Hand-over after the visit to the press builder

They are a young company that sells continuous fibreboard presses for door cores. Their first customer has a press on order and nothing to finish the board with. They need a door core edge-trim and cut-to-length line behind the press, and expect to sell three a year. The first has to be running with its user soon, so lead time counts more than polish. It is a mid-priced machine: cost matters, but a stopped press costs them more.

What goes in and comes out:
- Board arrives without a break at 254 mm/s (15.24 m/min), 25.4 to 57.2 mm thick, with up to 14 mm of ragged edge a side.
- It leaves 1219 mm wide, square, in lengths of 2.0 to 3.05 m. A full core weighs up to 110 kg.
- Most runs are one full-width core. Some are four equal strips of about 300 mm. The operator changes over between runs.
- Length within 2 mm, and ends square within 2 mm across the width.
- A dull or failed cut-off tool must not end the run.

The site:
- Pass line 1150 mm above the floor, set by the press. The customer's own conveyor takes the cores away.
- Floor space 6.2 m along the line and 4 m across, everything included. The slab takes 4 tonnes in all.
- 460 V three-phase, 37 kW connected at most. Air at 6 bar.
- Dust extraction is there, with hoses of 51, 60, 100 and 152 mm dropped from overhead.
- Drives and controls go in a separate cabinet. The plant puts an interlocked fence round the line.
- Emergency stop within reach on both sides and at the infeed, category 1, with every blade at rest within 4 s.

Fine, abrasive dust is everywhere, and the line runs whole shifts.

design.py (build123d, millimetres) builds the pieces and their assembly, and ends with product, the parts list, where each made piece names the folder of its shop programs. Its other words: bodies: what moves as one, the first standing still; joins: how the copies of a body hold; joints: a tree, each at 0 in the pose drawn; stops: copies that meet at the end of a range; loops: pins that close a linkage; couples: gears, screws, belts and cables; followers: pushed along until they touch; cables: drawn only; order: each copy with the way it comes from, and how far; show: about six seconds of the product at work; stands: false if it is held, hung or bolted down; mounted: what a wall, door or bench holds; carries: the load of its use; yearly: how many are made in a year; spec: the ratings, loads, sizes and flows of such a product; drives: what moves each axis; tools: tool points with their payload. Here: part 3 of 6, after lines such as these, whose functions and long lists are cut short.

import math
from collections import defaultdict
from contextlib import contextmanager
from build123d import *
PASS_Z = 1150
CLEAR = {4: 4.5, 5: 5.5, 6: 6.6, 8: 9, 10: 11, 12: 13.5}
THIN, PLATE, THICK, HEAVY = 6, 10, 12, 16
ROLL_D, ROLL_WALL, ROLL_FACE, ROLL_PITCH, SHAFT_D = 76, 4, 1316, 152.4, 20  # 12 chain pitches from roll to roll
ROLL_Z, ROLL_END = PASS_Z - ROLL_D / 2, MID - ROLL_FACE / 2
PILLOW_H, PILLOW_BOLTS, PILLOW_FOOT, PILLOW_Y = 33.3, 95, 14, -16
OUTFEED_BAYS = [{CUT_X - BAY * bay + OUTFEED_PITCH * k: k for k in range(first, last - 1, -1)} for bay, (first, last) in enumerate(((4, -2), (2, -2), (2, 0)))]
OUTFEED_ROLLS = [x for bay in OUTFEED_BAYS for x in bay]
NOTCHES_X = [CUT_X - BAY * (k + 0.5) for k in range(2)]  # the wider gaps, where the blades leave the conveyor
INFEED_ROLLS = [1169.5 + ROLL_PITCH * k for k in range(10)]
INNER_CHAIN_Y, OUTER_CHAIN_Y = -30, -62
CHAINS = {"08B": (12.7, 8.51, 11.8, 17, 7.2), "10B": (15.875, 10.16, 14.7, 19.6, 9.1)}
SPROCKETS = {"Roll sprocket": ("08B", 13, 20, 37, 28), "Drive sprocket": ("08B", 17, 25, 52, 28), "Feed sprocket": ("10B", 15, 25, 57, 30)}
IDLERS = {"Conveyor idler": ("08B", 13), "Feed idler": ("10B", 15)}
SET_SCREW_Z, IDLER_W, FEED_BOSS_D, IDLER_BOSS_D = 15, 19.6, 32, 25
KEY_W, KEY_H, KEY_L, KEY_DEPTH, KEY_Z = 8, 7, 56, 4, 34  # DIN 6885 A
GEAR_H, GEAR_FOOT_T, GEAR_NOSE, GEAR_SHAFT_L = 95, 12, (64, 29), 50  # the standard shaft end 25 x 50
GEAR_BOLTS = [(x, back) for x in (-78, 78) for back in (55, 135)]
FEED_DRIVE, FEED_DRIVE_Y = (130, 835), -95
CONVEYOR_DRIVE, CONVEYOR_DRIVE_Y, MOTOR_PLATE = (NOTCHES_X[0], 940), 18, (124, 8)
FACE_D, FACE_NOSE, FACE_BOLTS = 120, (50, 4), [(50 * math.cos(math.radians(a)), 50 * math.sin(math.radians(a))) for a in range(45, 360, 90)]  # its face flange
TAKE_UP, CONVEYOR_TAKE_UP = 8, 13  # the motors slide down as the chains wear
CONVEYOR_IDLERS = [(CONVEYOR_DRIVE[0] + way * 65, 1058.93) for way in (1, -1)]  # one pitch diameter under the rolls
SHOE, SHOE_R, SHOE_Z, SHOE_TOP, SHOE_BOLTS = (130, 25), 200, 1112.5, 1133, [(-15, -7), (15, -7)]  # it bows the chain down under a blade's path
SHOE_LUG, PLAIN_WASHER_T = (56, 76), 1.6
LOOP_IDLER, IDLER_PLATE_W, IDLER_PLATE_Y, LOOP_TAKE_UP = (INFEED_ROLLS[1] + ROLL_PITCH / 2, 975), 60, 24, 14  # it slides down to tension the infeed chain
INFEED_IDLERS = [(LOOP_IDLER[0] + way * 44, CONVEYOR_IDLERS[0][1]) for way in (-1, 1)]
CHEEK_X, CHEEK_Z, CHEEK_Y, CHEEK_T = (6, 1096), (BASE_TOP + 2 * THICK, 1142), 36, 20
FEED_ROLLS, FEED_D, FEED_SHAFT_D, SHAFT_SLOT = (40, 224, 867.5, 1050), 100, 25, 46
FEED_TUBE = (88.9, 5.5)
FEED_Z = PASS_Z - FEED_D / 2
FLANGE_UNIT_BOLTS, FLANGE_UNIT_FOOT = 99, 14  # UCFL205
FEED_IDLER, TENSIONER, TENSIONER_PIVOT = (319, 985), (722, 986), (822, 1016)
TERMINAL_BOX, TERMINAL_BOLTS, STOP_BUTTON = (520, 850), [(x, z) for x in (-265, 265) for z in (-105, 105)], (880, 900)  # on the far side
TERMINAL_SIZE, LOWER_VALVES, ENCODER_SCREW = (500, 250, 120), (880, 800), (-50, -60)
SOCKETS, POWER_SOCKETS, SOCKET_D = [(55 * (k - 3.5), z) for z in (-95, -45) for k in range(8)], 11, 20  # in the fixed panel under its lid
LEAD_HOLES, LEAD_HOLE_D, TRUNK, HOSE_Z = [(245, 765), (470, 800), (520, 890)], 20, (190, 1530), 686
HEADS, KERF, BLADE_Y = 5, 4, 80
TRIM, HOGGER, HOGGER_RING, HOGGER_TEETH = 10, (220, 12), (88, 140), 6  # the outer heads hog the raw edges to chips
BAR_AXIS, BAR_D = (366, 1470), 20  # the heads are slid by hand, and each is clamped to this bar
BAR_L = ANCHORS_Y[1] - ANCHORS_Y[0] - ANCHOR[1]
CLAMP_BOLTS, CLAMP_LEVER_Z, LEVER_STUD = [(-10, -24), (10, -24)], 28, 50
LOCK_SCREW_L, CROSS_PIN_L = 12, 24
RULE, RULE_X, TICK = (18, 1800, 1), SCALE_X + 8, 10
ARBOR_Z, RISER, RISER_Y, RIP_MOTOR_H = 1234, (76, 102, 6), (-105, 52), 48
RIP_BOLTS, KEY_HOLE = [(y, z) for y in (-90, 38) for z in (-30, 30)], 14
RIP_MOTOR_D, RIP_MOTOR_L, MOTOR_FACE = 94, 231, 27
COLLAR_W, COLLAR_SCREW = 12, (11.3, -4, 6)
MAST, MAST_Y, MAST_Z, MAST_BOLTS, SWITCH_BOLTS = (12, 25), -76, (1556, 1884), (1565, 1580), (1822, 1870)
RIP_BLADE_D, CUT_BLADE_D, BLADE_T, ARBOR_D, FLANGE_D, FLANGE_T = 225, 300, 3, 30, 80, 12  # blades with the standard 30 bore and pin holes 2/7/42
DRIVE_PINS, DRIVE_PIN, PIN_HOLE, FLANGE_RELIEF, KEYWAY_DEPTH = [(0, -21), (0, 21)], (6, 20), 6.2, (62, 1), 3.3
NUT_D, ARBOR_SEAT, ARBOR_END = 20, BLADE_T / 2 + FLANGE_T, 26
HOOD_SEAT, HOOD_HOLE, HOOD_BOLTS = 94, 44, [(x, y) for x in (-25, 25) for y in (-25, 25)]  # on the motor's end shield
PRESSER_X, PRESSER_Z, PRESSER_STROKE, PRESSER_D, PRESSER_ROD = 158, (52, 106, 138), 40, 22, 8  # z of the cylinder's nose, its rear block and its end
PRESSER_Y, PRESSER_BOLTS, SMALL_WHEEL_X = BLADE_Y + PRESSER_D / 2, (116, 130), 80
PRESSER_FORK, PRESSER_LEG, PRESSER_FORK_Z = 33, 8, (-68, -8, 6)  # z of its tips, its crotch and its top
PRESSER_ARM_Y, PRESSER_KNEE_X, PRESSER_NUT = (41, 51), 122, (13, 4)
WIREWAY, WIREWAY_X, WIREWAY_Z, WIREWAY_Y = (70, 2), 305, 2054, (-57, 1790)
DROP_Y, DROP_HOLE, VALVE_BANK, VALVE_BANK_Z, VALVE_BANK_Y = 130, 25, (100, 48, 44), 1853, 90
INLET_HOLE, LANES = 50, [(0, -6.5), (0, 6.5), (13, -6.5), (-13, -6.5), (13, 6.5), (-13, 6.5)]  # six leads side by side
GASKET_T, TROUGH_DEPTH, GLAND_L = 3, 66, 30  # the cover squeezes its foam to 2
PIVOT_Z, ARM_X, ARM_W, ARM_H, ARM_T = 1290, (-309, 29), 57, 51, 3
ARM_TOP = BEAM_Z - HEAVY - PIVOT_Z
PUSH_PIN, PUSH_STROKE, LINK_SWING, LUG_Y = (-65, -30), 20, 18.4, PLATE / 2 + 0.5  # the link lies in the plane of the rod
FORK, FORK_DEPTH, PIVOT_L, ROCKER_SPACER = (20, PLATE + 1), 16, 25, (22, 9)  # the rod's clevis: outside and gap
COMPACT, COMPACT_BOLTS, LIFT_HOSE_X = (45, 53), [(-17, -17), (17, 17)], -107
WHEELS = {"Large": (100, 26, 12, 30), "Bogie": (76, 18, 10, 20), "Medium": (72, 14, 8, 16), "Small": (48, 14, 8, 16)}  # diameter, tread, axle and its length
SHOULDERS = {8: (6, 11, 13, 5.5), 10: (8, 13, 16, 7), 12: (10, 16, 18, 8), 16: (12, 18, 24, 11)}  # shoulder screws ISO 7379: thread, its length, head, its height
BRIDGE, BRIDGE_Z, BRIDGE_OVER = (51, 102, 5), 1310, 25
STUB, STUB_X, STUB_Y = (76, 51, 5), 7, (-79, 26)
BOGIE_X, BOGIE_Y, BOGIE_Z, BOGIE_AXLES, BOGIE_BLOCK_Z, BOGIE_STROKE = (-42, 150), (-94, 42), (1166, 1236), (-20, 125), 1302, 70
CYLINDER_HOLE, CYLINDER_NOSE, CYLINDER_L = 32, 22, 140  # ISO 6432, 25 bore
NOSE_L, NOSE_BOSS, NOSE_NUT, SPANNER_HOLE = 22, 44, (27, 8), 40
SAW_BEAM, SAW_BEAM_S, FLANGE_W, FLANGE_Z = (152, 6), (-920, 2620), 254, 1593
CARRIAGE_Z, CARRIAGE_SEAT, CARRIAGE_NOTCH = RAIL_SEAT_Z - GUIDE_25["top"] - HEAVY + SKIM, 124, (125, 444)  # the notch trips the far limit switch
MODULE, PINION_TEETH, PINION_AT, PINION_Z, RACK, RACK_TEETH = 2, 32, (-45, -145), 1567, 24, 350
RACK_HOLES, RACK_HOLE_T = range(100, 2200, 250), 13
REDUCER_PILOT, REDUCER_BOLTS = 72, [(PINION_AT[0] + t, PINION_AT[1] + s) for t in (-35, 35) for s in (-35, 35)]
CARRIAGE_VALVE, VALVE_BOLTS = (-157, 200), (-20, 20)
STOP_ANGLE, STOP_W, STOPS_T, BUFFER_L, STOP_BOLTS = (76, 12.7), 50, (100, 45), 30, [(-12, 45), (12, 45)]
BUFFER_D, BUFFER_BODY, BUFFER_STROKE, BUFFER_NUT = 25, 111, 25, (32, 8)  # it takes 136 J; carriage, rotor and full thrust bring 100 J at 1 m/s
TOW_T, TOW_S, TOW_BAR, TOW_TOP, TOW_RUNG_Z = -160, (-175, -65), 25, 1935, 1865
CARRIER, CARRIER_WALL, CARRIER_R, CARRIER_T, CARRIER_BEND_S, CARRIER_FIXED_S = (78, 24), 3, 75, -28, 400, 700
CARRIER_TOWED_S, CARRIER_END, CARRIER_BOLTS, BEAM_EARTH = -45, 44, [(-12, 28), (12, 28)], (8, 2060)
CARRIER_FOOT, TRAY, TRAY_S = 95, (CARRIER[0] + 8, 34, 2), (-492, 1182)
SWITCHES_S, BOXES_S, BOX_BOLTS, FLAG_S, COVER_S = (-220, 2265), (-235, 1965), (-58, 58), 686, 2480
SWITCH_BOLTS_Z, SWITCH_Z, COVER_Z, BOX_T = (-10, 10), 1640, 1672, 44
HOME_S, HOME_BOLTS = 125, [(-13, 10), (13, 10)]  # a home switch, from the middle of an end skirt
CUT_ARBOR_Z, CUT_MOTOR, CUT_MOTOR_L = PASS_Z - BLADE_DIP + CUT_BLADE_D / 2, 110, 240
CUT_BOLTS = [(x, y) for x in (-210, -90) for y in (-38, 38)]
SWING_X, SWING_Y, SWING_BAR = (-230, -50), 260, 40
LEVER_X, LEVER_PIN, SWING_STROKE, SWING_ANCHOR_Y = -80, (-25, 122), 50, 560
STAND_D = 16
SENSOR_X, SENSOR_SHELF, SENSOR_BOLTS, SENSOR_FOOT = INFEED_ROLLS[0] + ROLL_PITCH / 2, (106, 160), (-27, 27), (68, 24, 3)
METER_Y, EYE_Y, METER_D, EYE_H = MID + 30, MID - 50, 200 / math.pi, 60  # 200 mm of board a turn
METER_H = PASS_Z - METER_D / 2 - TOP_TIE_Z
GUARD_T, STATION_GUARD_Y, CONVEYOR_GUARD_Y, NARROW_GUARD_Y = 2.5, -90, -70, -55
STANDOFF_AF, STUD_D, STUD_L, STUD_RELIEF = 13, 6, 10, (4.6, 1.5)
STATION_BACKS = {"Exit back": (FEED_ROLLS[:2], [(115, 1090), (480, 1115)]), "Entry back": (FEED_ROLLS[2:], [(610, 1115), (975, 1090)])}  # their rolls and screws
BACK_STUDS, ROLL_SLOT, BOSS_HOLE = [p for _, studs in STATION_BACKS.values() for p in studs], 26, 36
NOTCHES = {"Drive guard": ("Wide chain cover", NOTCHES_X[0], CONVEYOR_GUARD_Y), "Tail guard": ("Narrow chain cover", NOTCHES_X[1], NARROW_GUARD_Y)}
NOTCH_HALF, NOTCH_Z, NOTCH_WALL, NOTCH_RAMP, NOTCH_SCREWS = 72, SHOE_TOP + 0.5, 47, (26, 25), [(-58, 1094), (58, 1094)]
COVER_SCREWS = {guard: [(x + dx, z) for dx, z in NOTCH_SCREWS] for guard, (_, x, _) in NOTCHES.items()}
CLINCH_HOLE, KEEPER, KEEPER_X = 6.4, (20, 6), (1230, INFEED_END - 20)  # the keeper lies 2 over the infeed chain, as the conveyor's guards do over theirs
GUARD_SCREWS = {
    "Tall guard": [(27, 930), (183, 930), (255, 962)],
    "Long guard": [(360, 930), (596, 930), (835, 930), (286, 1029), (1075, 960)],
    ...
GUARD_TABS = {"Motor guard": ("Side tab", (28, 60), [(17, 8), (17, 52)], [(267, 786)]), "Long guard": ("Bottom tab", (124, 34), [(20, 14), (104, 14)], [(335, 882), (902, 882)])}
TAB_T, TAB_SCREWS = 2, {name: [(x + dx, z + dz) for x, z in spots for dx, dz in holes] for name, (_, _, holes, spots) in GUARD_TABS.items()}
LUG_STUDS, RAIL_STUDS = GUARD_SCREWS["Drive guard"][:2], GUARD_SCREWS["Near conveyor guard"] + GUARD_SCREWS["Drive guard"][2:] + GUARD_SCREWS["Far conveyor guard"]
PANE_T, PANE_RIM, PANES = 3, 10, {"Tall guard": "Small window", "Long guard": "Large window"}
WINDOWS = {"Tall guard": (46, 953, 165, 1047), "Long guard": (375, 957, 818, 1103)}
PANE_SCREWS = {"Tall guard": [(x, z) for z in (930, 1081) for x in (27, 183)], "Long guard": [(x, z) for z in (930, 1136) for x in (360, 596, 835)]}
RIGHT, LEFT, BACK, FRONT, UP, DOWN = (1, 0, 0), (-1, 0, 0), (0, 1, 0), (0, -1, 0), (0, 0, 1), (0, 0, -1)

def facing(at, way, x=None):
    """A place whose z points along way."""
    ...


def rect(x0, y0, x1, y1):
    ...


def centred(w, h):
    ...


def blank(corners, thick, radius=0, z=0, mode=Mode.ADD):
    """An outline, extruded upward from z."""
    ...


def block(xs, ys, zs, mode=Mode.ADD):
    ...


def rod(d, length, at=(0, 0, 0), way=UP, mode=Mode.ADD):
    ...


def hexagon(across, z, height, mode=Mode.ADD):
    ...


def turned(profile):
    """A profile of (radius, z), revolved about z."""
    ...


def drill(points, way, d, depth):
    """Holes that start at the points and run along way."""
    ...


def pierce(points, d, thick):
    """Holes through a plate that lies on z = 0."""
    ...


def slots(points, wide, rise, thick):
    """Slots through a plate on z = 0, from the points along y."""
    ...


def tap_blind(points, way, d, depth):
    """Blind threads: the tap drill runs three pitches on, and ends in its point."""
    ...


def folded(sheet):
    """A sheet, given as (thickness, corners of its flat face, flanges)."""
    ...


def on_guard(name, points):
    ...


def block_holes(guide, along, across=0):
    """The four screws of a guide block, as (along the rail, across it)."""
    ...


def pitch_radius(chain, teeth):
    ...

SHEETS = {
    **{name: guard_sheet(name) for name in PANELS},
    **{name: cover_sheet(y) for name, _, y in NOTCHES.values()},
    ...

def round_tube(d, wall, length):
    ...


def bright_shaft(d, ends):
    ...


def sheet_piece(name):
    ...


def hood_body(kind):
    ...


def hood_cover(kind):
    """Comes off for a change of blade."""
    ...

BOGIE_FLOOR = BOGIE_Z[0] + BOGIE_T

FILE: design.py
def make_swing_plate():
    (x0, x1), half = SWING_X, CUT_MOTOR / 2
    with BuildPart() as plate:
        blank([(x0 + 4, -half), (-MOTOR_FACE - 1, -half), (-MOTOR_FACE - 1, half), (x1 - 4, half + 40), (x1 - 4, SWING_Y + 28), (x0 + 4, SWING_Y + 28)], THICK, 4)
        pierce(CUT_BOLTS, CLEAR[8], THICK)
    return plate.part


def make_swing_bar():
    length = SWING_X[1] - SWING_X[0]
    with BuildPart() as bar:
        blank(centred(SWING_BAR, SWING_BAR), length)
        tap_blind([(0, 0, 0)], UP, 12, 22)
        tap_blind([(0, 0, length)], DOWN, 12, 22)
    return bar.part


def make_swing_lever():
    (x, y), half = LEVER_PIN, SWING_BAR / 2
    with BuildPart() as lever:
        blank([(-half, half), (half, half), (x + 18, y), (x - 18, y)], HEAVY)
        rod(36, HEAVY, (x, y, 0))
        pierce([LEVER_PIN], 12, HEAVY)
    return lever.part


def make_tow_post():
    length = TOW_TOP - CARRIAGE_Z - HEAVY
    with BuildPart() as post:
        blank(centred(TOW_BAR, TOW_BAR), length)
        tap_blind([(0, 0, length)], DOWN, 6, 14)
    return post.part


def make_tow_rung():
    with BuildPart() as rung:
        rod(STAND_D, TOW_S[1] - TOW_S[0] - TOW_BAR)
    return rung.part


def make_tow_arm():
    near, far, start, end = CARRIER_T - 45, CARRIER_T + 45, CARRIER_TOWED_S, CARRIER_TOWED_S + CARRIER_END + 6
    with BuildPart() as arm:
        blank([(TOW_T - 16, TOW_S[0] - 16), (TOW_T + 16, TOW_S[0] - 16), (near, start), (far, start), (far, end), (near, end), (TOW_T - 16, TOW_S[1] + 16)], THIN, 8)
        pierce([(TOW_T, s) for s in TOW_S], CLEAR[6], THIN)
        pierce([(CARRIER_T + t, CARRIER_TOWED_S + s) for t, s in CARRIER_BOLTS], 5, THIN)
    return arm.part


def make_saw_hood():
    """The blade throws its chips straight up the neck. The plant's 100 mm hose draws 700 m3/h at 29 m/s; it hangs from overhead, and nothing lies over the mouth along the stroke"""
    return hood_body("Saw")


def make_saw_hood_cover():
    return hood_cover("Saw")


# ---------------------------------------------------------------- guards
def guard(name):
    with BuildPart() as panel:
        folded(SHEETS[name])
        pierce(on_guard(name, GUARD_SCREWS[name]), CLEAR[5], GUARD_T)
        if name in WINDOWS:
            blank(on_guard(name, rect(*WINDOWS[name])), GUARD_T, 3, mode=Mode.SUBTRACT)
            pierce(on_guard(name, [p for p in PANE_SCREWS[name] if p not in GUARD_SCREWS[name]]), CLEAR[5], GUARD_T)
        if name in NOTCHES:
            pierce(on_guard(name, COVER_SCREWS[name]), CLEAR[5], GUARD_T)
    return panel.part


def make_tall_guard():
    return guard("Tall guard")


def make_long_guard():
    return guard("Long guard")


def make_motor_guard():
    with BuildPart() as panel:
        add(guard("Motor guard"))
        slots(on_guard("Motor guard", [(FEED_DRIVE[0], FEED_DRIVE[1] - TAKE_UP)]), GEAR_NOSE[0] + 4, 100, GUARD_T)  # the gearmotor's nose comes in from above
    return panel.part


def make_near_conveyor_guard():
    return guard("Near conveyor guard")


def make_drive_guard():
    return guard("Drive guard")


def make_far_conveyor_guard():
    return guard("Far conveyor guard")


def make_tail_guard():
    return guard("Tail guard")


def make_infeed_guard():
    return guard("Infeed guard")


def make_loop_guard():
    return sheet_piece("Loop guard")


def guard_tab(name):
    _, size, holes, _ = GUARD_TABS[name]
    with BuildPart() as tab:
        blank(rect(0, 0, *size), TAB_T, 2)
        pierce(holes, CLEAR[5], TAB_T)
    return tab.part


def make_side_tab():
    return guard_tab("Motor guard")


def make_bottom_tab():
    return guard_tab("Long guard")


def chain_cover(guard_name):
    name, _, y = NOTCHES[guard_name]
    with BuildPart() as cover:
        folded(SHEETS[name])
        drill([(x, y + GUARD_T, z - NOTCH_Z) for x, z in NOTCH_SCREWS], BACK, CLINCH_HOLE, GUARD_T)
    return cover.part


def make_wide_chain_cover():
    return chain_cover("Drive guard")


def make_narrow_chain_cover():
    return chain_cover("Tail guard")


def station_back(name):
    """It slides off its two journals after their sprockets."""
    rolls, studs = STATION_BACKS[name]
    with BuildPart() as back:
        folded(SHEETS[name])
        pierce(on_guard(name, [(x, FEED_Z) for x in rolls]), BOSS_HOLE, GUARD_T)
        pierce(on_guard(name, studs), CLEAR[5], GUARD_T)
    return back.part


def make_exit_back():
    return station_back("Exit back")


def make_entry_back():
    return station_back("Entry back")


def roll_back(name, rolls, studs):
    """It is welded to the top rail, and the rolls lift out of its slots."""
    folded(SHEETS[name])
    slots(on_guard(name, [(x, ROLL_Z) for x in rolls]), ROLL_SLOT, 100, GUARD_T)
    pierce(on_guard(name, studs), CLEAR[STUD_D], GUARD_T)


def make_conveyor_back():
    name = "Conveyor back"
    with BuildPart() as back:
        roll_back(name, OUTFEED_ROLLS, LUG_STUDS + RAIL_STUDS + GUARD_SCREWS["Tail guard"])
        pierce(on_guard(name, CONVEYOR_IDLERS), BOSS_HOLE, GUARD_T)
        (x, z), half, lug = CONVEYOR_DRIVE, FACE_BOLTS[0][0] + 9, SHOE_LUG[0] / 2 + 5
        windows = [rect(x - half, z - half - CONVEYOR_TAKE_UP, x + half, z + half)]
        for x in NOTCHES_X:
            windows += [rect(x - NOTCH_HALF, NOTCH_Z + GUARD_T, x + NOTCH_HALF, PASS_Z), rect(x - lug, SHOE_TOP - SHOE_LUG[1] - 5, x + lug, PASS_Z)]
        for window in windows:
            blank(on_guard(name, window), GUARD_T, 3, mode=Mode.SUBTRACT)
    return back.part


def make_infeed_back():
    with BuildPart() as back:
        roll_back("Infeed back", INFEED_ROLLS, GUARD_SCREWS["Infeed guard"])
        pierce(on_guard("Infeed back", INFEED_IDLERS), BOSS_HOLE, GUARD_T)
        slots(on_guard("Infeed back", [LOOP_IDLER]), IDLER_BOSS_D + 2, -LOOP_TAKE_UP, GUARD_T)
    return back.part


def make_chain_keeper():
    with BuildPart() as keeper:
        blank(centred(*KEEPER), KEEPER_X[1] - KEEPER_X[0])
    return keeper.part


def pane(name):
    """Lies behind its guard's opening."""
    holes = on_guard(name, PANE_SCREWS[name])
    with BuildPart() as sheet:
        blank(rect(*(v - PANE_RIM for v in holes[0]), *(v + PANE_RIM for v in holes[-1])), PANE_T, 4)
        pierce(holes, CLEAR[6], PANE_T)  # room for it to grow with heat
    return sheet.part


def make_small_window():
    return pane("Tall guard")


def make_large_window():
    return pane("Long guard")


# ---------------------------------------------------------------- standard parts
def shank(d, length):
    return [(0, -length), (0.4 * d, -length), (d / 2, 0.1 * d - length)]


def make_cap_screw(d, length):
    head, key = {4: (7, 3), 5: (8.5, 4), 6: (10, 5), 8: (13, 6), 10: (16, 8)}[d]
    with BuildPart() as screw:
        turned([*shank(d, length), (d / 2, 0), (head / 2, 0), (head / 2, d), (0, d)])
        hexagon(key, 0.45 * d, d, Mode.SUBTRACT)
    return screw.part


def make_hex_bolt(d, length):
    across, high = {10: (16, 6.4), 12: (18, 7.5)}[d]
    with BuildPart() as bolt:
        turned([*shank(d, length), (d / 2, 0), (0, 0)])
        hexagon(across, 0, high)
    return bolt.part


def make_flange_bolt(d, length):
    flange, edge, across, high = {10: (22.3, 1.5, 15, 9.2), 14: (30.5, 2.1, 18, 12.8)}[d]
    with BuildPart() as bolt:
        turned([*shank(d, length), (d / 2, 0), (flange / 2, 0), (flange / 2, edge), (d / 2, 2.4 * edge), (0, 2.4 * edge)])
        hexagon(across, edge, high - edge)
    return bolt.part


def make_button_screw(d, length):
    with BuildPart() as screw:
        turned([*shank(d, length), (d / 2, 0), (0.95 * d, 0), (0.95 * d, 0.08 * d), (0.8 * d, 0.3 * d), (0.38 * d, 0.55 * d), (0, 0.55 * d)])
        hexagon(0.6 * d, 0.15 * d, d, Mode.SUBTRACT)
    return screw.part


def make_countersunk_screw(d, length):
    with BuildPart() as screw:
        turned([*shank(d, length), (d / 2, -0.62 * d), (1.12 * d, 0), (0, 0)])
        hexagon(0.6 * d, -0.44 * d, d, Mode.SUBTRACT)
    return screw.part


def make_set_screw(d, length):
    with BuildPart() as screw:
        turned([*shank(d, length), (d / 2, 0), (0, 0)])
        hexagon(d / 2, -d / 2, d, Mode.SUBTRACT)
    return screw.part


def make_shoulder_screw(d, length):
    """z = 0 is the end of the shoulder."""
    thread, long, head, high = SHOULDERS[d]
    with BuildPart() as screw:
        turned([*shank(thread, long), (thread / 2, 0), (d / 2 - 0.02, 0), (d / 2 - 0.02, length), (head / 2, length), (head / 2, length + high), (0, length + high)])
        hexagon(d / 2, length + high / 2, high, Mode.SUBTRACT)
    return screw.part


def make_nut(d, across, high):
    with BuildPart() as nut:
        hexagon(across, 0, high)
        pierce([(0, 0)], d, high)
    return nut.part


def make_clamp_bar():
    with BuildPart() as bar:
        add(bright_shaft(BAR_D - 0.04, (0, BAR_L)))
        drill([(0, 0, 0), (0, 0, BAR_L - 20)], UP, 10, 20)
    return bar.part


def make_clamp_lever():
    with BuildPart() as lever:
        turned([*shank(8, LEVER_STUD), (4, 0), (6.5, 0), (6.5, 6), (9.25, 6), (8, 26), (0, 26)])
        with BuildSketch(Plane.XZ):
            Polygon((0, 14), (63, 32), (63, 39), (0, 25), align=None)
        extrude(amount=5, both=True)
    return lever.part


def make_rule():
    """Only every tenth of its ticks is drawn"""
    wide, long, thick = RULE
    with BuildPart() as rule:
        block((-wide / 2, wide / 2), (0, long), (0, thick))
        with Locations([(wide / 2, y, thick) for y in range(TICK, long, TICK)]):
            Box(1.2 * wide, 0.4, 0.4, mode=Mode.SUBTRACT)
    return rule.part


def make_drive_pin():
    with BuildPart() as pin:
        rod(*DRIVE_PIN)
        chamfer(pin.edges().filter_by(GeomType.CIRCLE), 0.6)
    return pin.part


def make_cross_pin():
    with BuildPart() as pin:
        rod(4, CROSS_PIN_L)
        chamfer(pin.edges().filter_by(GeomType.CIRCLE), 0.4)
        pierce([(0, 0)], 2.4, CROSS_PIN_L)
        block((0, 2), (-0.25, 0.25), (0, CROSS_PIN_L), Mode.SUBTRACT)
    return pin.part


CLIP_T, CLIP_Z = 0.7, FORK[0] + 0.3


def make_fork_pin():
    """z = 0 is the underside of its head."""
    top = CLIP_Z + CLIP_T + 0.05
    with BuildPart() as pin:
        turned([(0, -3), (6, -3), (6, 0), (3.98, 0), (3.98, CLIP_Z), (3, CLIP_Z), (3, top), (3.98, top), (3.98, top + 1.5), (3.2, top + 2.5), (0, top + 2.5)])
    return pin.part


def make_e_clip():
    with BuildPart() as clip:
        add(round_tube(12, 3, CLIP_T))
        block((0, 6), (-2.6, 2.6), (0, CLIP_T), Mode.SUBTRACT)
    return clip.part


def make_lock_screw():
    with BuildPart() as screw:
        turned([*shank(6, LOCK_SCREW_L), (3, 0), (12, 0), (12, 5), (0, 5)])
    return screw.part


def make_clinch_nut():
    with BuildPart() as nut:
        turned([(2.5, -0.9), (CLINCH_HOLE / 2, -0.9), (CLINCH_HOLE / 2, 0), (4.35, 0), (4.35, 2), (2.5, 2)])
    return nut.part


LUG_T, LUG_MOUTH, WASHER_T = 2, (24, 0, 3.8), 0.7


def make_earth_lug():
    with BuildPart() as lug:
        blank(rect(-6, -6, 14, 6), LUG_T, 4)
        rod(7.5, 11, LUG_MOUTH, LEFT)
        pierce([(0, 0)], 6.4, LUG_T)
    return lug.part


def make_toothed_washer():
    """Drawn flat, without its teeth"""
    return round_tube(11, 2.3, WASHER_T)


def make_roll_cover():
    return round_tube(FEED_D, (FEED_D - FEED_TUBE[0]) / 2 - 0.05, ROLL_FACE)


def make_key():
    with BuildPart() as key:
        with BuildSketch():
            SlotOverall(KEY_L - 0.1, KEY_W - 0.02)
        extrude(amount=KEY_H)
    return key.part


def make_shaft_collar():
    with BuildPart() as collar:
        add(round_tube(30, 7, COLLAR_W))
        block((0, 16), (-0.6, 0.6), (0, COLLAR_W), Mode.SUBTRACT)
        drill([COLLAR_SCREW], FRONT, 7.2, 16)
        drill([COLLAR_SCREW], BACK, CLEAR[4], 4)
        drill([COLLAR_SCREW], BACK, 4, 20)
    return collar.part


def make_flanged_bush():
    """16 x 22; z = 0 is the underside of the flange."""
    with BuildPart() as bush:
        turned([(8.03, -11.8), (10.5, -11.8), (11, -11), (11, 0), (14, 0), (14, 3), (8.03, 3)])
    return bush.part


def make_buffer():
    """z = 0 is the stop angle's face. Its plunger gives only when the carriage overruns, and is drawn as one with the body"""
    nose, r = BUFFER_L - BUFFER_STROKE, BUFFER_D / 2
    with BuildPart() as buffer:
        turned([(0, nose - BUFFER_BODY), (r, nose - BUFFER_BODY), (r, nose), (4, nose), (4, BUFFER_L), (0, BUFFER_L)])
    return buffer.part


def make_carrier_bend():
    """The links that stand in the bend, about z, and the first that lie in the tray; the two runs leave toward +x."""
    (wide, high), wall = CARRIER, CARRIER_WALL
    with BuildPart() as bend:
        with BuildSketch(Plane.YZ):
            with Locations((CARRIER_R, 0)):
                Rectangle(high, wide)
                Rectangle(high - 2 * wall, wide - 2 * wall, mode=Mode.SUBTRACT)
        revolve(axis=Axis.Z, revolution_arc=180)
        extrude(bend.faces().filter_by(Axis.X).sort_by(Axis.Y)[0], CARRIER_FOOT, dir=RIGHT)
        with PolarLocations(CARRIER_R, 8, 90 + 180 / 16, 180):  # the gaps between the crossbars
            Box(2 * high, 14, wide - 2 * wall, mode=Mode.SUBTRACT)
    return bend.part


def make_carrier_end():
    """An end bracket; the links leave toward -y."""
    (wide, high), wall = CARRIER, CARRIER_WALL
    with BuildPart() as end:
        block((-wide / 2, wide / 2), (0, CARRIER_END), (0, high))
        block((wall - wide / 2, wide / 2 - wall), (0, CARRIER_END), (wall, high), Mode.SUBTRACT)
        pierce(CARRIER_BOLTS, CLEAR[5], wall)
    return end.part


def make_wheel_hub(size):
    d, tread, bore, long = WHEELS[size]
    rim, side = 0.41 * d, (long - tread) / 2
    half = [(bore / 2, 0.2), (0.17 * d, 0.2), (0.19 * d, side + 3), (rim - 0.1 * d, side + 3), (rim - 0.06 * d, side), (rim, side)]
    with BuildPart() as hub:
        turned(half + [(r, long - z) for r, z in reversed(half)])
    return hub.part


def make_wheel_tyre(size):
    d, tread, _, long = WHEELS[size]
    side = (long - tread) / 2
    with BuildPart() as tyre:
        turned([(0.41 * d, side), (d / 2, side + 1.5), (d / 2, long - side - 1.5), (0.41 * d, long - side)])
    return tyre.part

def bearing_insert(bore, rim, seat, short, long):
    """Rings, balls and the slit collar whose screw clamps the shaft, as one solid"""
    with BuildPart() as insert:
        turned([(bore / 2, -short), (rim / 2, -short), (rim / 2, -8.5), (seat / 2, -8.5), (seat / 2, 8.5), (rim / 2, 8.5), (rim / 2, long), (bore / 2, long)])
    return insert.part


def make_pillow_insert():
    return bearing_insert(SHAFT_D, 28.2, 47, 12.7, 18.3)


def make_flange_insert():
    return bearing_insert(FEED_SHAFT_D, 33.7, 52, 14.3, 19.8)


def make_pillow_housing():
    with BuildPart() as housing:
        block((-63.5, 63.5), (-PILLOW_H, PILLOW_FOOT - PILLOW_H), (-19, 19))
        block((-31.7, 31.7), (-PILLOW_H, 0), (-13, 13))
        Cylinder(31.7, 26)
        Cylinder(23.55, 17.1, mode=Mode.SUBTRACT)
        Cylinder(20, 26, mode=Mode.SUBTRACT)
        with BuildSketch(Plane.XZ.offset(PILLOW_H)):
            with GridLocations(PILLOW_BOLTS, 0, 2, 1):
                SlotOverall(18, 13)
        extrude(amount=-PILLOW_FOOT, mode=Mode.SUBTRACT)
    return housing.part


INSERT_Z = 16


def make_flange_housing():
    with BuildPart() as housing:
        blank([(-65, -11), (-12, -33), (12, -33), (65, -11), (65, 11), (12, 33), (-12, 33), (-65, 11)], FLANGE_UNIT_FOOT, 10)
        rod(64, 27)
        rod(52.1, 17.1, (0, 0, INSERT_Z - 8.55), mode=Mode.SUBTRACT)
        pierce([(0, 0)], 45, 27)
        pierce([(way * FLANGE_UNIT_BOLTS / 2, 0) for way in (-1, 1)], 16, FLANGE_UNIT_FOOT)
    return housing.part


def tip_radius(chain, teeth):
    return pitch_radius(chain, teeth) + 0.3 * CHAINS[chain][1]


def sprocket_teeth(chain, teeth):
    _, roller, _, _, thick = CHAINS[chain]
    Cylinder(tip_radius(chain, teeth), thick)
    with PolarLocations(pitch_radius(chain, teeth) + 0.15 * roller, teeth):
        Cylinder(0.65 * roller, thick, mode=Mode.SUBTRACT)


def make_sprocket(name):
    chain, teeth, bore, hub, long = SPROCKETS[name]
    back = -CHAINS[chain][4] / 2
    with BuildPart() as sprocket:
        sprocket_teeth(chain, teeth)
        rod(hub, long, (0, 0, back))
        drill([(0, 0, back)], UP, bore, long)
        drill([(0, 0, SET_SCREW_Z)], BACK, 6, hub)
        if bore == FEED_SHAFT_D:
            block((0, bore / 2 + KEYWAY_DEPTH), (-KEY_W / 2, KEY_W / 2), (back, long), Mode.SUBTRACT)
    return sprocket.part


def make_idler(name):
    with BuildPart() as idler:
        sprocket_teeth(*IDLERS[name])
        Cylinder(18, IDLER_W)
        Cylinder(8, IDLER_W, mode=Mode.SUBTRACT)
    return idler.part


# The centres give 62, 102, 38, 34, 249 (one link cranked) and 370 links.
# Each chain: its size, its plane, and anticlockwise the wheels that it meets, as centre, teeth (none on a shoe), and 1 inside the loop, -1 outside, 0 if only touched.
TURNING_ROLLS = [x for bay in OUTFEED_BAYS for x in (max(bay), min(bay))]
UPPER_RUN = [((x, ROLL_Z), 13, int(x in TURNING_ROLLS)) for x in OUTFEED_ROLLS] + [((x, SHOE_Z + SHOE_R), 0, -1) for x in NOTCHES_X]
CHAIN_RUNS = {
    "Motor chain": ("10B", INNER_CHAIN_Y, [(FEED_DRIVE, 15, 1), ((FEED_ROLLS[1], FEED_Z), 15, 1), ((FEED_ROLLS[0], FEED_Z), 15, 1)]),
    "Long chain": ("10B", OUTER_CHAIN_Y, [(FEED_IDLER, 15, 1), (TENSIONER, 15, 1), ((FEED_ROLLS[2], FEED_Z), 15, 1), ((FEED_ROLLS[1], FEED_Z), 15, 1)]),
    "Entry chain": ("10B", INNER_CHAIN_Y, [((x, FEED_Z), 15, 1) for x in FEED_ROLLS[2:]]),
    "Link chain": ("08B", OUTER_CHAIN_Y, [((FEED_ROLLS[3], FEED_Z), 17, 1), ((INFEED_ROLLS[0], ROLL_Z), 13, 1)]),
    "Infeed chain": ("08B", INNER_CHAIN_Y, [*[((x, ROLL_Z), 13, int(x in (INFEED_ROLLS[0], INFEED_ROLLS[-1]))) for x in reversed(INFEED_ROLLS)],
                                            (INFEED_IDLERS[0], 13, -1), (LOOP_IDLER, 13, 1), (INFEED_IDLERS[1], 13, -1)]),
    "Conveyor chain": ("08B", INNER_CHAIN_Y, [*sorted(UPPER_RUN, reverse=True), (CONVEYOR_IDLERS[1], 13, -1), (CONVEYOR_DRIVE, 17, 1), (CONVEYOR_IDLERS[0], 13, -1)]),
}


def chain_loop(wheels, offset):
    """The closed line round wheels (centre, signed radius), moved outward by offset."""
    normals = []
    for (a, ra), (b, rb) in zip(wheels, wheels[1:] + wheels[:1]):
        normals.append((b - a).normalized().rotate(Axis.Z, -math.degrees(math.acos((ra - rb) / (b - a).length))))
    edges = []
    for k, (centre, r) in enumerate(wheels):
        on, off, (next_centre, next_r) = normals[k - 1], normals[k], wheels[(k + 1) % len(wheels)]
        middle = (off - on).normalized().rotate(Axis.Z, -math.copysign(90, r))
        edges += [Edge.make_three_point_arc(*(centre + n * (r + offset) for n in (on, middle, off))),
                  Edge.make_line(centre + off * (r + offset), next_centre + off * (next_r + offset))]
    return Wire(edges)


def make_chain(name):
    size, _, run = CHAIN_RUNS[name]
    _, _, high, wide, tooth = CHAINS[size]
    origin = Vector(*run[0][0])
    wheels = [(Vector(*at) - origin, side * (pitch_radius(size, teeth) if teeth else SHOE_R)) for at, teeth, side in run if side]
    with BuildPart() as chain:
        extrude(Face(chain_loop(wheels, high / 2), [chain_loop(wheels, -high / 2)]), wide / 2, both=True)
        for at, teeth, _ in run:
            if teeth:
                with Locations(Vector(*at) - origin):
                    Cylinder(tip_radius(size, teeth) + 0.05, tooth + 0.1, mode=Mode.SUBTRACT)
    return chain.part


def make_tensioner():
    """A rubber torsion spring with an arm; z = 0 seats on the side plate."""
    reach, high = math.dist(TENSIONER, TENSIONER_PIVOT), CHEEK_Y - OUTER_CHAIN_Y - 10
    with BuildPart() as tensioner:
        rod(45, high)
        blank([(0, -22), (reach, -14), (reach, 14), (0, 22)], 8, z=high - 8)
        rod(30, 20, (reach, 0, high), DOWN)
        drill([(reach, 0, high)], DOWN, 12, 20)
        drill([(0, 0, 0)], UP, 10, 20)
    return tensioner.part


def rail_section(guide, play=0):
    w, h = guide["w"] / 2 + play, guide["h"]
    half = [(w, 0), (w, 0.35 * h), (w - 3, 0.5 * h), (w, 0.7 * h), (w, h + play)]
    return half + [(-x, y) for x, y in reversed(half)]


def make_profile_rail(guide, length, holes):
    with BuildPart() as rail:
        blank(rail_section(guide), length)
        drill([(0, guide["h"], z) for z in holes], FRONT, guide["screw"] + 1, guide["h"])
        drill([(0, guide["h"], z) for z in holes], FRONT, guide["bore"], guide["sink"])
    return rail.part


def make_guide_block(guide):
    with BuildPart() as carriage:
        blank(rect(-guide["wide"] / 2, 5, guide["wide"] / 2, guide["top"]), guide["long"], z=-guide["long"] / 2)
        blank(rail_section(guide, 0.04), guide["long"], z=-guide["long"] / 2, mode=Mode.SUBTRACT)
        drill([(x, guide["top"], z) for z, x in block_holes(guide, 0)], FRONT, guide["screw"], guide["deep"])
    return carriage.part


def rotor_room(shaft, rotor, start, end):
    """The room for a rotor between start and end, and for its shaft on to z = 30."""
    rod(shaft + 0.1, 30 - start, (0, 0, start), mode=Mode.SUBTRACT)
    rod(rotor + 0.6, end - start + 0.2, (0, 0, start - 0.1), mode=Mode.SUBTRACT)


def make_gearmotor_case():
    """z = 0 is the front of the housing, and the shaft leaves its bearing nose along z; y is up."""
    with BuildPart() as case:
        turned([(0, 0), (46, 0), (50, -30), (64, -34), (64, -140), (68, -140), (68, -156), (58, -158), (58, -262), (68, -264), (68, -320), (63, -331), (55, -335),
                (52, -335), (52, -331), (0, -331)])
        with Locations((0, 0, -210)), PolarLocations(62, 20):  # cooling fins
            Box(11, 3, 108)
        with Locations((0, 0, -332.5)), PolarLocations(28, 12):  # fan grille
            Box(50, 3, 4)
        rod(30, 4.5, (0, 0, -335))
        block((-90, 90), (-GEAR_H, GEAR_FOOT_T - GEAR_H), (-152, -38))
        block((-50, 50), (-GEAR_H, 0), (-138, -42))
        block((-85, -50), (-25, 20), (-250, -190))
        blank(rect(-138, -46, -78, 30), 84, 8, z=-262)  # terminal box
        drill([(x, -GEAR_H, -back) for x, back in GEAR_BOLTS], BACK, CLEAR[8], GEAR_FOOT_T)
        rod(*GEAR_NOSE)
        rotor_room(FEED_SHAFT_D, 100, -90, -50)
    return case.part


def make_conveyor_motor():
    """z = 0 is its face flange; y is up."""
    r = FACE_D / 2
    with BuildPart() as case:
        turned([(0, 0), (r, 0), (r, -16), (r - 3, -19), (r - 3, -120), (68, -120), (68, -134), (58, -136), (58, -240), (68, -242), (68, -298), (60, -310), (0, -310)])
        with Locations((0, 0, -188)), PolarLocations(62, 20):  # cooling fins
            Box(11, 3, 108)
        blank(rect(-112, -38, -50, 38), 84, 8, z=-230)  # terminal box
        rod(*FACE_NOSE)
        drill([(x, y, 0) for x, y in FACE_BOLTS], DOWN, 8, 14)
        rotor_room(FEED_SHAFT_D, 100, -90, -50)
    return case.part


def output_shaft(nose):
    end, r = nose + GEAR_SHAFT_L, FEED_SHAFT_D / 2
    with BuildPart() as shaft:
        turned([(0, -90), (50, -90), (50, -50), (r, -50), (r, end - 1), (r - 1, end), (0, end)])
        block((0, r + KEY_H - KEY_DEPTH), (0.01 - KEY_W / 2, KEY_W / 2 - 0.01), (end - 44, end - 4))
    return shaft.part


def make_gearmotor_shaft():
    return output_shaft(GEAR_NOSE[1])


def make_conveyor_motor_shaft():
    return output_shaft(FACE_NOSE[1])


def make_arbor():
    """Rotor and shaft of a saw motor, with its key; z = 0 is the middle of the blade. A hexagon key in its end holds it for a change of blade."""
    seat, spigot, step_z = ARBOR_D / 2 - 0.02, NUT_D / 2 - 0.02, BLADE_T / 2 + FLANGE_RELIEF[1] / 2
    with BuildPart() as arbor:
        turned([(0, -210), (26, -210), (26, -60), (19, -60), (19, -ARBOR_SEAT), (seat, -ARBOR_SEAT), (seat, step_z), (spigot, step_z), (spigot, ARBOR_SEAT - 2),
                (NUT_D / 2, ARBOR_SEAT - 2), (NUT_D / 2, ARBOR_END - 1), (NUT_D / 2 - 1, ARBOR_END), (0, ARBOR_END)])
        block((0, ARBOR_D / 2 + KEY_H - KEY_DEPTH), (0.01 - KEY_W / 2, KEY_W / 2 - 0.01), (-ARBOR_SEAT, 10 - ARBOR_SEAT))
        hexagon(10, ARBOR_END - 10, 10, Mode.SUBTRACT)
    return arbor.part


SHIELD_BOLTS = [(x, y, -MOTOR_FACE) for x, y in HOOD_BOLTS]


def make_rip_motor():
    """Its base faces +x; y is up."""
    r, tail = RIP_MOTOR_D / 2, -MOTOR_FACE - RIP_MOTOR_L
    with BuildPart() as motor:
        turned([(0, -MOTOR_FACE), (r - 1, -MOTOR_FACE), (r - 1, tail + 50), (r, tail + 50), (r, tail + 14), (r - 4, tail + 6), (r - 14, tail + 2), (14, tail + 2), (12, tail), (0, tail)])
        blank([(0, -30), (RIP_MOTOR_H - 10, -38), (RIP_MOTOR_H - 10, -50), (RIP_MOTOR_H, -50), (RIP_MOTOR_H, 50), (RIP_MOTOR_H - 10, 50), (RIP_MOTOR_H - 10, 38), (0, 30)],
              RISER_Y[1] - RISER_Y[0], z=RISER_Y[0] - BLADE_Y)
        blank(rect(-22, 30, 22, 75), 60, 3, z=tail + 20)  # terminal box
        drill([(RIP_MOTOR_H, z, y - BLADE_Y) for y, z in RIP_BOLTS], LEFT, 8, 16)
        drill(SHIELD_BOLTS, DOWN, 6, 12)
        rotor_room(38, 52, -210, -60)
    return motor.part


def make_saw_motor():
    """Its base faces +y."""
    half = CUT_MOTOR / 2
    with BuildPart() as motor:
        blank(centred(CUT_MOTOR, CUT_MOTOR), CUT_MOTOR_L, 8, z=-MOTOR_FACE - CUT_MOTOR_L)
        with Locations((0, 0, -MOTOR_FACE - CUT_MOTOR_L / 2)), GridLocations(CUT_MOTOR, 14, 2, 6):  # cooling ribs
            Box(12, 7, CUT_MOTOR_L - 60, mode=Mode.SUBTRACT)
        block((-half - 34, -half + 8), (-25, 40), (-190, -120))  # terminal box
        drill([(y, half, x) for x, y in CUT_BOLTS], FRONT, 8, 16)
        drill(SHIELD_BOLTS, DOWN, 6, 12)
        rotor_room(38, 52, -210, -60)
    return motor.part


def make_blade(d, teeth):
    """It turns clockwise about z, and cuts upward into its hood. Its carbide tips, as wide as the kerf, are drawn flush with the plate"""
    step = 360 / teeth
    tooth = ((d / 2 - 9, 0), (d / 2 - 3, 0.25), (d / 2, 0.75), (d / 2 - 9, 0.65))
    with BuildPart() as blade:
        blank([Vector(r, 0).rotate(Axis.Z, -step * (k + part)) for k in range(teeth) for r, part in tooth], BLADE_T, z=-BLADE_T / 2)
        Cylinder(ARBOR_D / 2, BLADE_T, mode=Mode.SUBTRACT)
        drill([(x, y, -BLADE_T / 2) for x, y in DRIVE_PINS], UP, 7, BLADE_T)
    return blade.part


def make_hogger(way):
    """A rip blade with a ring of cutting segments on the side of the waste"""
    (d, wide), (bore, ring) = HOGGER, HOGGER_RING
    with BuildPart() as hogger:
        add(make_blade(RIP_BLADE_D, 24))
        with BuildSketch(Plane.XY.offset(way * BLADE_T / 2)):
            Circle(ring / 2)
            with PolarLocations(0, HOGGER_TEETH):
                Polygon([tuple(Vector(r, 0).rotate(Axis.Z, a))[:2] for r, a in ((bore / 2, 10), (d / 2, 0), (d / 2 - 6, 14), (ring / 2 - 4, 45))], align=None)
            Circle(bore / 2, mode=Mode.SUBTRACT)
        extrude(amount=way * wide, dir=UP)
    return hogger.part


def make_servo_case():
    """Servo and right-angle reducer; z = 0 seats under the carriage."""
    with BuildPart() as case:
        blank(centred(90, 90), 105, 8, z=-105)
        rod(REDUCER_PILOT, 12)
        rod(78, 30, (0, -40, -58), FRONT)
        block((-48, 48), (-215, -65), (-106, -10))
        rod(80, 30, (0, -215, -58), FRONT)  # brake and encoder
        drill([(t - PINION_AT[0], s - PINION_AT[1], 0) for t, s in REDUCER_BOLTS], DOWN, 6, 12)
        rotor_room(25, 60, -50, -15)
    return case.part


def make_traverse_pinion():
    """Involute teeth of 20 degrees with 0.25 of backlash, on the reducer's output."""
    r, pressure = MODULE * PINION_TEETH / 2, math.radians(20)

    def flank(radius):
        roll = math.acos(min(1, r * math.cos(pressure) / radius))
        return radius, math.degrees((math.pi * MODULE / 2 - 0.25) / (2 * r) + math.tan(pressure) - pressure - math.tan(roll) + roll)
    side = [flank(r + MODULE * k) for k in (-1.25, -0.5, 0.25, 1)]
    tooth = [(radius, -half) for radius, half in side] + side[::-1]
    with BuildPart() as pinion:
        blank([Vector(radius, 0).rotate(Axis.Z, 360 * k / PINION_TEETH + a) for k in range(PINION_TEETH) for radius, a in tooth], 22, z=PINION_Z - CARRIAGE_Z)
        turned([(0, -50), (30, -50), (30, -15), (12.5, -15), (12.5, PINION_Z - CARRIAGE_Z), (0, PINION_Z - CARRIAGE_Z)])
    return pinion.part


RACK_SINK = 7


def make_rack():
    """x = 0 is the pitch line, and the teeth point to -x."""
    pitch, lean = math.pi * MODULE, math.tan(math.radians(20))
    tooth = [(depth, pitch / 2 + way * (pitch / 4 + depth * lean)) for depth, way in ((1.25 * MODULE, -1), (-MODULE, -1), (-MODULE, 1), (1.25 * MODULE, 1))]
    long = RACK_TEETH * pitch
    with BuildPart() as rack:
        outline = [(1.25 * MODULE, 0), *[(x, y + k * pitch) for k in range(RACK_TEETH) for x, y in tooth], (1.25 * MODULE, long), (RACK - MODULE, long), (RACK - MODULE, 0)]
        extrude(Face(Wire.make_polygon(outline)), RACK, dir=UP)
        pierce([(RACK_HOLE_T, s) for s in RACK_HOLES], CLEAR[6], RACK)
        pierce([(RACK_HOLE_T, s) for s in RACK_HOLES], 11, RACK_SINK)
    return rack.part


def piston_room(bore, rod_d, z, stroke, at=(0, 0)):
    """A bore for a piston 10 high that rests at z, and the way of its rod downward."""
    rod(bore + 0.1, stroke + 10, (*at, z), mode=Mode.SUBTRACT)
    rod(rod_d + 0.1, 60, (*at, z), DOWN, Mode.SUBTRACT)


def piston(bore, rod_d, z, end, at=(0, 0)):
    rod(bore, 10, (*at, z))
    rod(rod_d, z - end, (*at, end))


def make_bogie_cylinder():
    """z = 0 is the shoulder behind its nose."""
    with BuildPart() as barrel:
        turned([(0, -NOSE_L), (CYLINDER_NOSE / 2, -NOSE_L), (CYLINDER_NOSE / 2, 0), (15, 0), (15, 17), (13.5, 17), (13.5, CYLINDER_L - 17),
                (15, CYLINDER_L - 17), (15, CYLINDER_L), (0, CYLINDER_L)])
        piston_room(24.9, 10, 25, BOGIE_STROKE)
    return barrel.part


NOSE_Z = BRIDGE_Z - STUB[1] + NOSE_L - 1
ROD_END = -50 - BOGIE_STROKE


def make_bogie_rod():
    with BuildPart() as ram:
        piston(24.9, 10, 25, ROD_END)
        hexagon(16, BOGIE_FLOOR - NOSE_Z, 5)  # its jam nut
    return ram.part


def make_compact_cylinder():
    """z = 0 is its rear face."""
    size, long = COMPACT
    with BuildPart() as barrel:
        blank(centred(size, size), long, 4, z=-long)
        piston_room(31.9, 12, 10 - long, PUSH_STROKE)
        drill([(x, y, 0) for x, y in COMPACT_BOLTS], DOWN, 6, 11)
    return barrel.part


EYE_Z = PUSH_PIN[1] - ARM_TOP + ARM_T


def make_compact_rod():
    wide, gap = FORK
    with BuildPart() as ram:
        piston(31.9, 12, 10 - COMPACT[1], EYE_Z + FORK_DEPTH)
        block((-8, 8), (-wide / 2, wide / 2), (EYE_Z - 9, EYE_Z + FORK_DEPTH + 6))
        block((-8, 8), (-gap / 2, gap / 2), (EYE_Z - 9, EYE_Z + FORK_DEPTH), Mode.SUBTRACT)
        drill([(0, -wide / 2, EYE_Z)], BACK, 8, wide)
    return ram.part


def make_presser_cylinder():
    """z from the arbor. The hexagon rod can't turn in its nose."""
    nose, rear, end = PRESSER_Z
    with BuildPart() as barrel:
        rod(PRESSER_D - 1, rear - nose, (0, 0, nose))
        blank(centred(PRESSER_D, PRESSER_D), end - rear, 2, z=rear)
        rod(19, PRESSER_STROKE + THIN, (0, 0, nose + THICK), mode=Mode.SUBTRACT)
        hexagon(PRESSER_ROD + 0.1, nose, THICK, Mode.SUBTRACT)
        drill([(0, -PRESSER_D / 2, z) for z in PRESSER_BOLTS], BACK, CLEAR[4], PRESSER_D)
    return barrel.part


PRESSER_THREAD = (PRESSER_FORK_Z[1] + 2, PRESSER_FORK_Z[2] + PRESSER_NUT[1] + 1)


def make_presser_rod():
    (tip, run_out), z = PRESSER_THREAD, PRESSER_Z[0] + THICK
    with BuildPart() as ram:
        rod(18.9, THIN, (0, 0, z))
        hexagon(PRESSER_ROD + 0.02, run_out, z - run_out)
        rod(PRESSER_ROD, run_out - tip, (0, 0, tip))
    return ram.part


EYE_W = 19.6
SWING_REACH = SWING_ANCHOR_Y - SWING_Y - LEVER_PIN[0]


def make_swing_cylinder():
    """z = 0 is its rear eye, and the rod points to -z."""
    with BuildPart() as barrel:
        turned([(0, -28), (34, -28), (34, -170), (20, -170), (20, -185), (0, -185)])
        block((-EYE_W / 2, EYE_W / 2), (-16, 16), (-28, 0))
        rod(32, EYE_W, (-EYE_W / 2, 0, 0), RIGHT)
        drill([(-EYE_W / 2, 0, 0)], RIGHT, 16, EYE_W)
        piston_room(62.9, 18, -135, SWING_STROKE)
    return barrel.part


def make_swing_rod():
    with BuildPart() as ram:
        piston(62.9, 18, -135, -SWING_REACH)
        rod(32, EYE_W, (-EYE_W / 2, 0, -SWING_REACH), RIGHT)
        drill([(-EYE_W / 2, 0, -SWING_REACH)], RIGHT, 16, EYE_W)
    return ram.part


def make_encoder_case():
    """A hollow-shaft encoder on its tether; z = 0 is the side plate."""
    x, y = -ENCODER_SCREW[0], ENCODER_SCREW[1]
    with BuildPart() as case:
        rod(70, 30, (0, 0, 46))
        blank([(0, 0), (34, 0), (x + 10, y + 12), (x - 10, y + 12), (0, -34)], 2, z=44)
        block((x - 10, x + 10), (y + 12, y + 14), (0, 46))
        blank(rect(x - 10, y - 8, x + 10, y + 14), 2)
        pierce([(x, y)], CLEAR[5], 2)
        pierce([(0, 0)], 35.1, 80)
        rod(50.2, 10.2, (0, 0, 54.9), mode=Mode.SUBTRACT)
    return case.part


def make_encoder_rotor():
    with BuildPart() as rotor:
        turned([(FEED_SHAFT_D / 2, 40), (17.5, 40), (17.5, 55), (25, 55), (25, 65), (17.5, 65), (17.5, 78), (FEED_SHAFT_D / 2, 78)])
    return rotor.part


def sensor_foot():
    long, wide, thick = SENSOR_FOOT
    blank(centred(long, wide), thick, 3)
    pierce([(x, 0) for x in SENSOR_BOLTS], CLEAR[5], thick)


def make_meter_stand():
    with BuildPart() as stand:
        sensor_foot()
        blank(centred(30, SENSOR_FOOT[1]), METER_H, 3)
        rod(40, 44, (0, -14, METER_H), BACK)
        drill([(0, -14, METER_H)], BACK, 10.1, 20)
        drill([(0, -4.1, METER_H)], BACK, 20.2, 10.2)
    return stand.part


def make_meter_wheel():
    with BuildPart() as disc:
        for d, long, y in ((METER_D, 20, -38), (10, 20, -20), (20, 10, -4)):
            rod(d, long, (0, y, METER_H), BACK)
    return disc.part


def make_photo_eye():
    with BuildPart() as eye:
        sensor_foot()
        blank(centred(32, 18), EYE_H, 2)
        rod(14, 3, (0, 0, EYE_H))
    return eye.part


def enclosure(w, h, deep, bolts, hole):
    """A box with a lid, on a mounting plate 3 thick."""
    with BuildPart() as box:
        blank(centred(2 * max(x for x, _ in bolts) + 18, h), 3, 3)
        blank(centred(w - 2, h - 2), deep, 4)
        blank(centred(w, h), 8, 5, z=deep - 8)
        pierce(bolts, hole, 3)
    return box.part


def make_terminal_box():
    w, _, deep = TERMINAL_SIZE
    with BuildPart() as box:
        add(enclosure(*TERMINAL_SIZE, TERMINAL_BOLTS, CLEAR[6]))
        block((-w / 2, w / 2), (-16, -15), (deep - 2, deep), Mode.SUBTRACT)  # the seam between lid and panel
        drill([(x, y, deep) for x, y in SOCKETS], DOWN, SOCKET_D, 11)
    return box.part


def make_connector():
    """A round M23 receptacle; z = 0 is the panel."""
    with BuildPart() as connector:
        turned([(0, -8), (SOCKET_D / 2, -8), (SOCKET_D / 2, 0), (11.5, 0), (11.5, 28), (9.5, 28), (9.5, 12), (0, 12)])
        hexagon(25, 0, 6)
        block((-1, 1), (8, 10), (12, 26))  # keys the plug
    return connector.part


def make_cable_bush():
    """Lines a lead's hole in a side plate; z = 0 is the plate's face."""
    r = LEAD_HOLE_D / 2
    with BuildPart() as bush:
        turned([(7, 3), (r + 3, 3), (r + 3, 0), (r + 0.4, 0), (r + 0.4, 2 - CHEEK_T), (r - 1, -CHEEK_T), (5.5, -CHEEK_T), (5.5, 0)])
    return bush.part


GLAND_THREAD, GLAND_NUT = 9, 6


def make_cable_gland():
    """z = 0 is the outside of the wall."""
    r = DROP_HOLE / 2
    with BuildPart() as gland:
        turned([(0, -GLAND_THREAD), (r, -GLAND_THREAD), (r, 12), (14, 12), (14, GLAND_L - 4), (10, GLAND_L), (0, GLAND_L)])
        hexagon(29, 0, 6)
        hexagon(29, 12, 10)
        drill([(0, 0, GLAND_L)], DOWN, 17, GLAND_L + GLAND_THREAD)
    return gland.part


def make_entry_plate():
    """z = 0 is the outside of the wall."""
    r, wall = INLET_HOLE / 2, WIREWAY[1]
    with BuildPart() as plate:
        turned([(0, 5), (r + 4, 5), (r + 4, 0), (r + 0.4, 0), (r + 0.4, -wall - 1), (r - 1, -wall - 4), (0, -wall - 4)])
        drill([(x, y, 5) for x, y in LANES], DOWN, 10, 20)
    return plate.part


def make_air_unit():
    """Lock-out valve, filter, regulator and branch block; the bowl hangs toward -y."""
    with BuildPart() as unit:
        add(make_valve_bank())
        rod(36, 100, (20, 0, 24), FRONT)
        rod(30, 60, (20, 0, 24), BACK)  # the regulator's knob
        rod(40, 16, (20, 0, VALVE_BANK[2]))  # gauge
    return unit.part


def make_junction_box():
    return enclosure(100, 56, 38, [(x, 0) for x in BOX_BOLTS], CLEAR[5])


def make_valve_bank():
    return enclosure(*VALVE_BANK, [(x, 0) for x in BOX_BOLTS], CLEAR[5])


def make_stop_button():
    with BuildPart() as station:
        add(enclosure(72, 72, 56, [(x, 0) for x in BOX_BOLTS], CLEAR[5]))
        turned([(0, 56), (14, 56), (14, 72), (20, 72), (20, 80), (14, 85), (0, 86)])
    return station.part


SWITCH_BOX = (32, 56, 75)


def make_switch_box():
    """z = 0 is its underside, x = 0 its back."""
    deep, wide, high = SWITCH_BOX
    with BuildPart() as box:
        blank(rect(-deep, -wide / 2, 0, wide / 2), high, 4)
        rod(20, 8, (-deep / 2, -wide / 2, high / 2), FRONT)
        drill([(0, 0, z - MAST_Z[1] + high) for z in SWITCH_BOLTS], LEFT, 4, 9)
    return box.part


VALVE_H = 20


def make_solenoid_valve():
    """Two valves on one manifold: the cylinder's and its rod lock's."""
    with BuildPart() as valve:
        blank(rect(-21, -30, 21, 60), VALVE_H, 2)
        pierce([(0, s) for s in VALVE_BOLTS], CLEAR[4], VALVE_H)
    return valve.part


def make_limit_switch():
    """Its sensing head reaches round the flange to the carriage; z = 0 is the beam's side."""
    with BuildPart() as switch:
        blank(centred(44, 52), VALVE_H, 4)
        block((8, 20), (-14, -4), (0, 66))
        rod(10, SWITCH_Z - CARRIAGE_Z - HEAVY - 8, (14, -5, 61), FRONT)
        pierce([(0, z) for z in SWITCH_BOLTS_Z], CLEAR[4], VALVE_H)
    return switch.part


SKIRT_Z = FLANGE_Z + HEAVY / 2 + 4


def make_home_switch():
    """A barrel in its clamp block, 4 over the carriage's edge; z = 0 is the skirt's face."""
    with BuildPart() as switch:
        blank(rect(-19, -6, 19, 15), HEAVY, 2)
        rod(12, SKIRT_Z + 20 - CARRIAGE_Z - HEAVY - 4, (0, 20, HEAVY / 2), FRONT)
        pierce(HOME_BOLTS, CLEAR[4], HEAVY)
    return switch.part


# ---------------------------------------------------------------- layout, in the order of assembly
PLACES, BODIES = defaultdict(list), {"frame": []}
JOINS, JOINTS, STOPS, LOOPS, COUPLES, FOLLOWERS, DRIVES, CABLES, TOOLS, ORDER = ([] for _ in range(10))
origins, carriers, benches = [Location()], ["frame"], [ORDER]
CHAIN_WHEELS, EARTHS = {}, {}


def point(p):
    return [round(v, 4) for v in (origins[-1] * Pos(*p)).position]


def spot(place, *at):
    return tuple((place * Pos(*at)).position)


def direction(way):
    return [round(v, 6) for v in (origins[-1] * Pos(*way)).position - origins[-1].position]


def front(x, y, z):
    return facing((x, y, z), FRONT)


def side(x, y, z):
    return facing((x, y, z), RIGHT)


def across(x, y, z):
    return facing((x, y, z), BACK, LEFT)


@contextmanager
def origin(place):
    origins.append(origins[-1] * place)
    yield
    origins.pop()


@contextmanager
def body(name):
    carriers.append(name)
    yield
    carriers.pop()


def step(names, way, travel, **more):
    benches[-1].append({"put": list(names), **({"from": direction(way), "travel": travel} if benches[-1] and way else {}), **more})


@contextmanager
def group(name, way=UP, travel=100, **more):
    """What is built aside, and then comes in from way."""
    benches.append([])
    yield
    steps = benches.pop()
    benches[-1].append({"group": name, "steps": steps})
    step(["@" + name], way, travel, **more)


def new(piece, place, **joins):
    PLACES[piece].append(origins[-1] * place)
    name = f"{piece}-{len(PLACES[piece])}"
    BODIES.setdefault(carriers[-1], []).append(name)
    JOINS.extend([name, other, how] for how, others in joins.items() for other in ([others] if isinstance(others, str) else others))
    return name


def put(piece, place, way=UP, travel=40, **joins):
    name = new(piece, place, **joins)
    step([name], way, travel)
    return name


def put_all(piece, places, way=UP, travel=40, **joins):
    names = [new(piece, place, **joins) for place in places]
    step(names, way, travel)
    return names


def put_unit(fixed, moving, joint, place, way=None, travel=0, path=None, **joins):
    """A bought unit whose moving part belongs to the body of that joint."""
    names = [new(fixed, place)]
    with body(joint):
        names.append(new(moving, place, **joins))
    step(names, way, travel, **({"path": path} if path else {}))
    return names


def screws(kind, d, length, points, way):
    """Their heads seat at the points, on faces that look along way."""
    return put_all(f"{kind} M{d}x{length}", [facing(p, way) for p in points], way, length + 5)


def axles(d, length, points, way):
    return put_all(f"Shoulder screw {d}x{length}", [facing(p, way) for p in points], way, length + SHOULDERS[d][1] + 2)


def joint(name, kind, at, axis, limits=None, **more):
    JOINTS.append({"name": name, "type": kind, "on": carriers[-1], "moves": name, "at": point(at), "axis": direction(axis), **({"range": limits} if limits else {}), **more})
    return name


def keeps(name, *pair):
    """The two copies that keep that joint where it is set."""
    next(j for j in JOINTS if j["name"] == name)["holds_by"] = list(pair)


def drive(name, by, rated, peak, speed, **more):
    DRIVES.append({"joint": name, "by": by, "rated": rated, "peak": peak, "speed": speed, **more})


def wheel(name, size, at, way, fork=0):
    """In a fork it comes in from below, and its axle has that length."""
    _, _, axle, long = WHEELS[size]
    with body(joint(name, "hinge", at, way)):
        step([new(f"{size} wheel {part}", facing(at, way)) for part in ("hub", "tyre")], *((DOWN, 70) if fork else (way, 30)))
    axles(axle, fork or long, [at], way)


def sprocket(piece, x, y, z, way=FRONT):
    """It goes on hub first, from way."""
    bore = SPROCKETS[piece][2]
    length = 8 if bore == SHAFT_D else 12
    CHAIN_WHEELS[x, y, z] = carriers[-1], put(piece, (across if way == FRONT else front)(x, y, z), way, 75)
    screws("Set screw", 6, length, [(x, y - way[1] * SET_SCREW_Z, z + bore / 2 + length)], UP)


def idler(name, piece, x, y, z):
    with body(joint(name, "hinge", (x, y, z), FRONT)):
        CHAIN_WHEELS[x, y, z] = name, put(piece, across(x, y, z), FRONT)
    axles(16, 20, [(x, y + 10, z)], FRONT)


def chain(name, driver):
    _, y, run = CHAIN_RUNS[name]
    belt = new(name, front(run[0][0][0], y, run[0][0][1]))
    step([belt], None, 0, in_place="wound")
    leader, first = CHAIN_WHEELS[driver[0], y, driver[1]]
    for (x, z), _, lies in (stop for stop in run if stop[1]):
        follower, second = CHAIN_WHEELS[x, y, z]
        if follower != leader:
            COUPLES.append({"follows": follower, "drive": leader, "between": [second, first], "belt": belt, **({"crossed": True} if lies < 0 else {})})


def standoffs(piece, y, points, **joins):
    put_all(piece, [front(x, y, z) for x, z in points], FRONT, **joins)
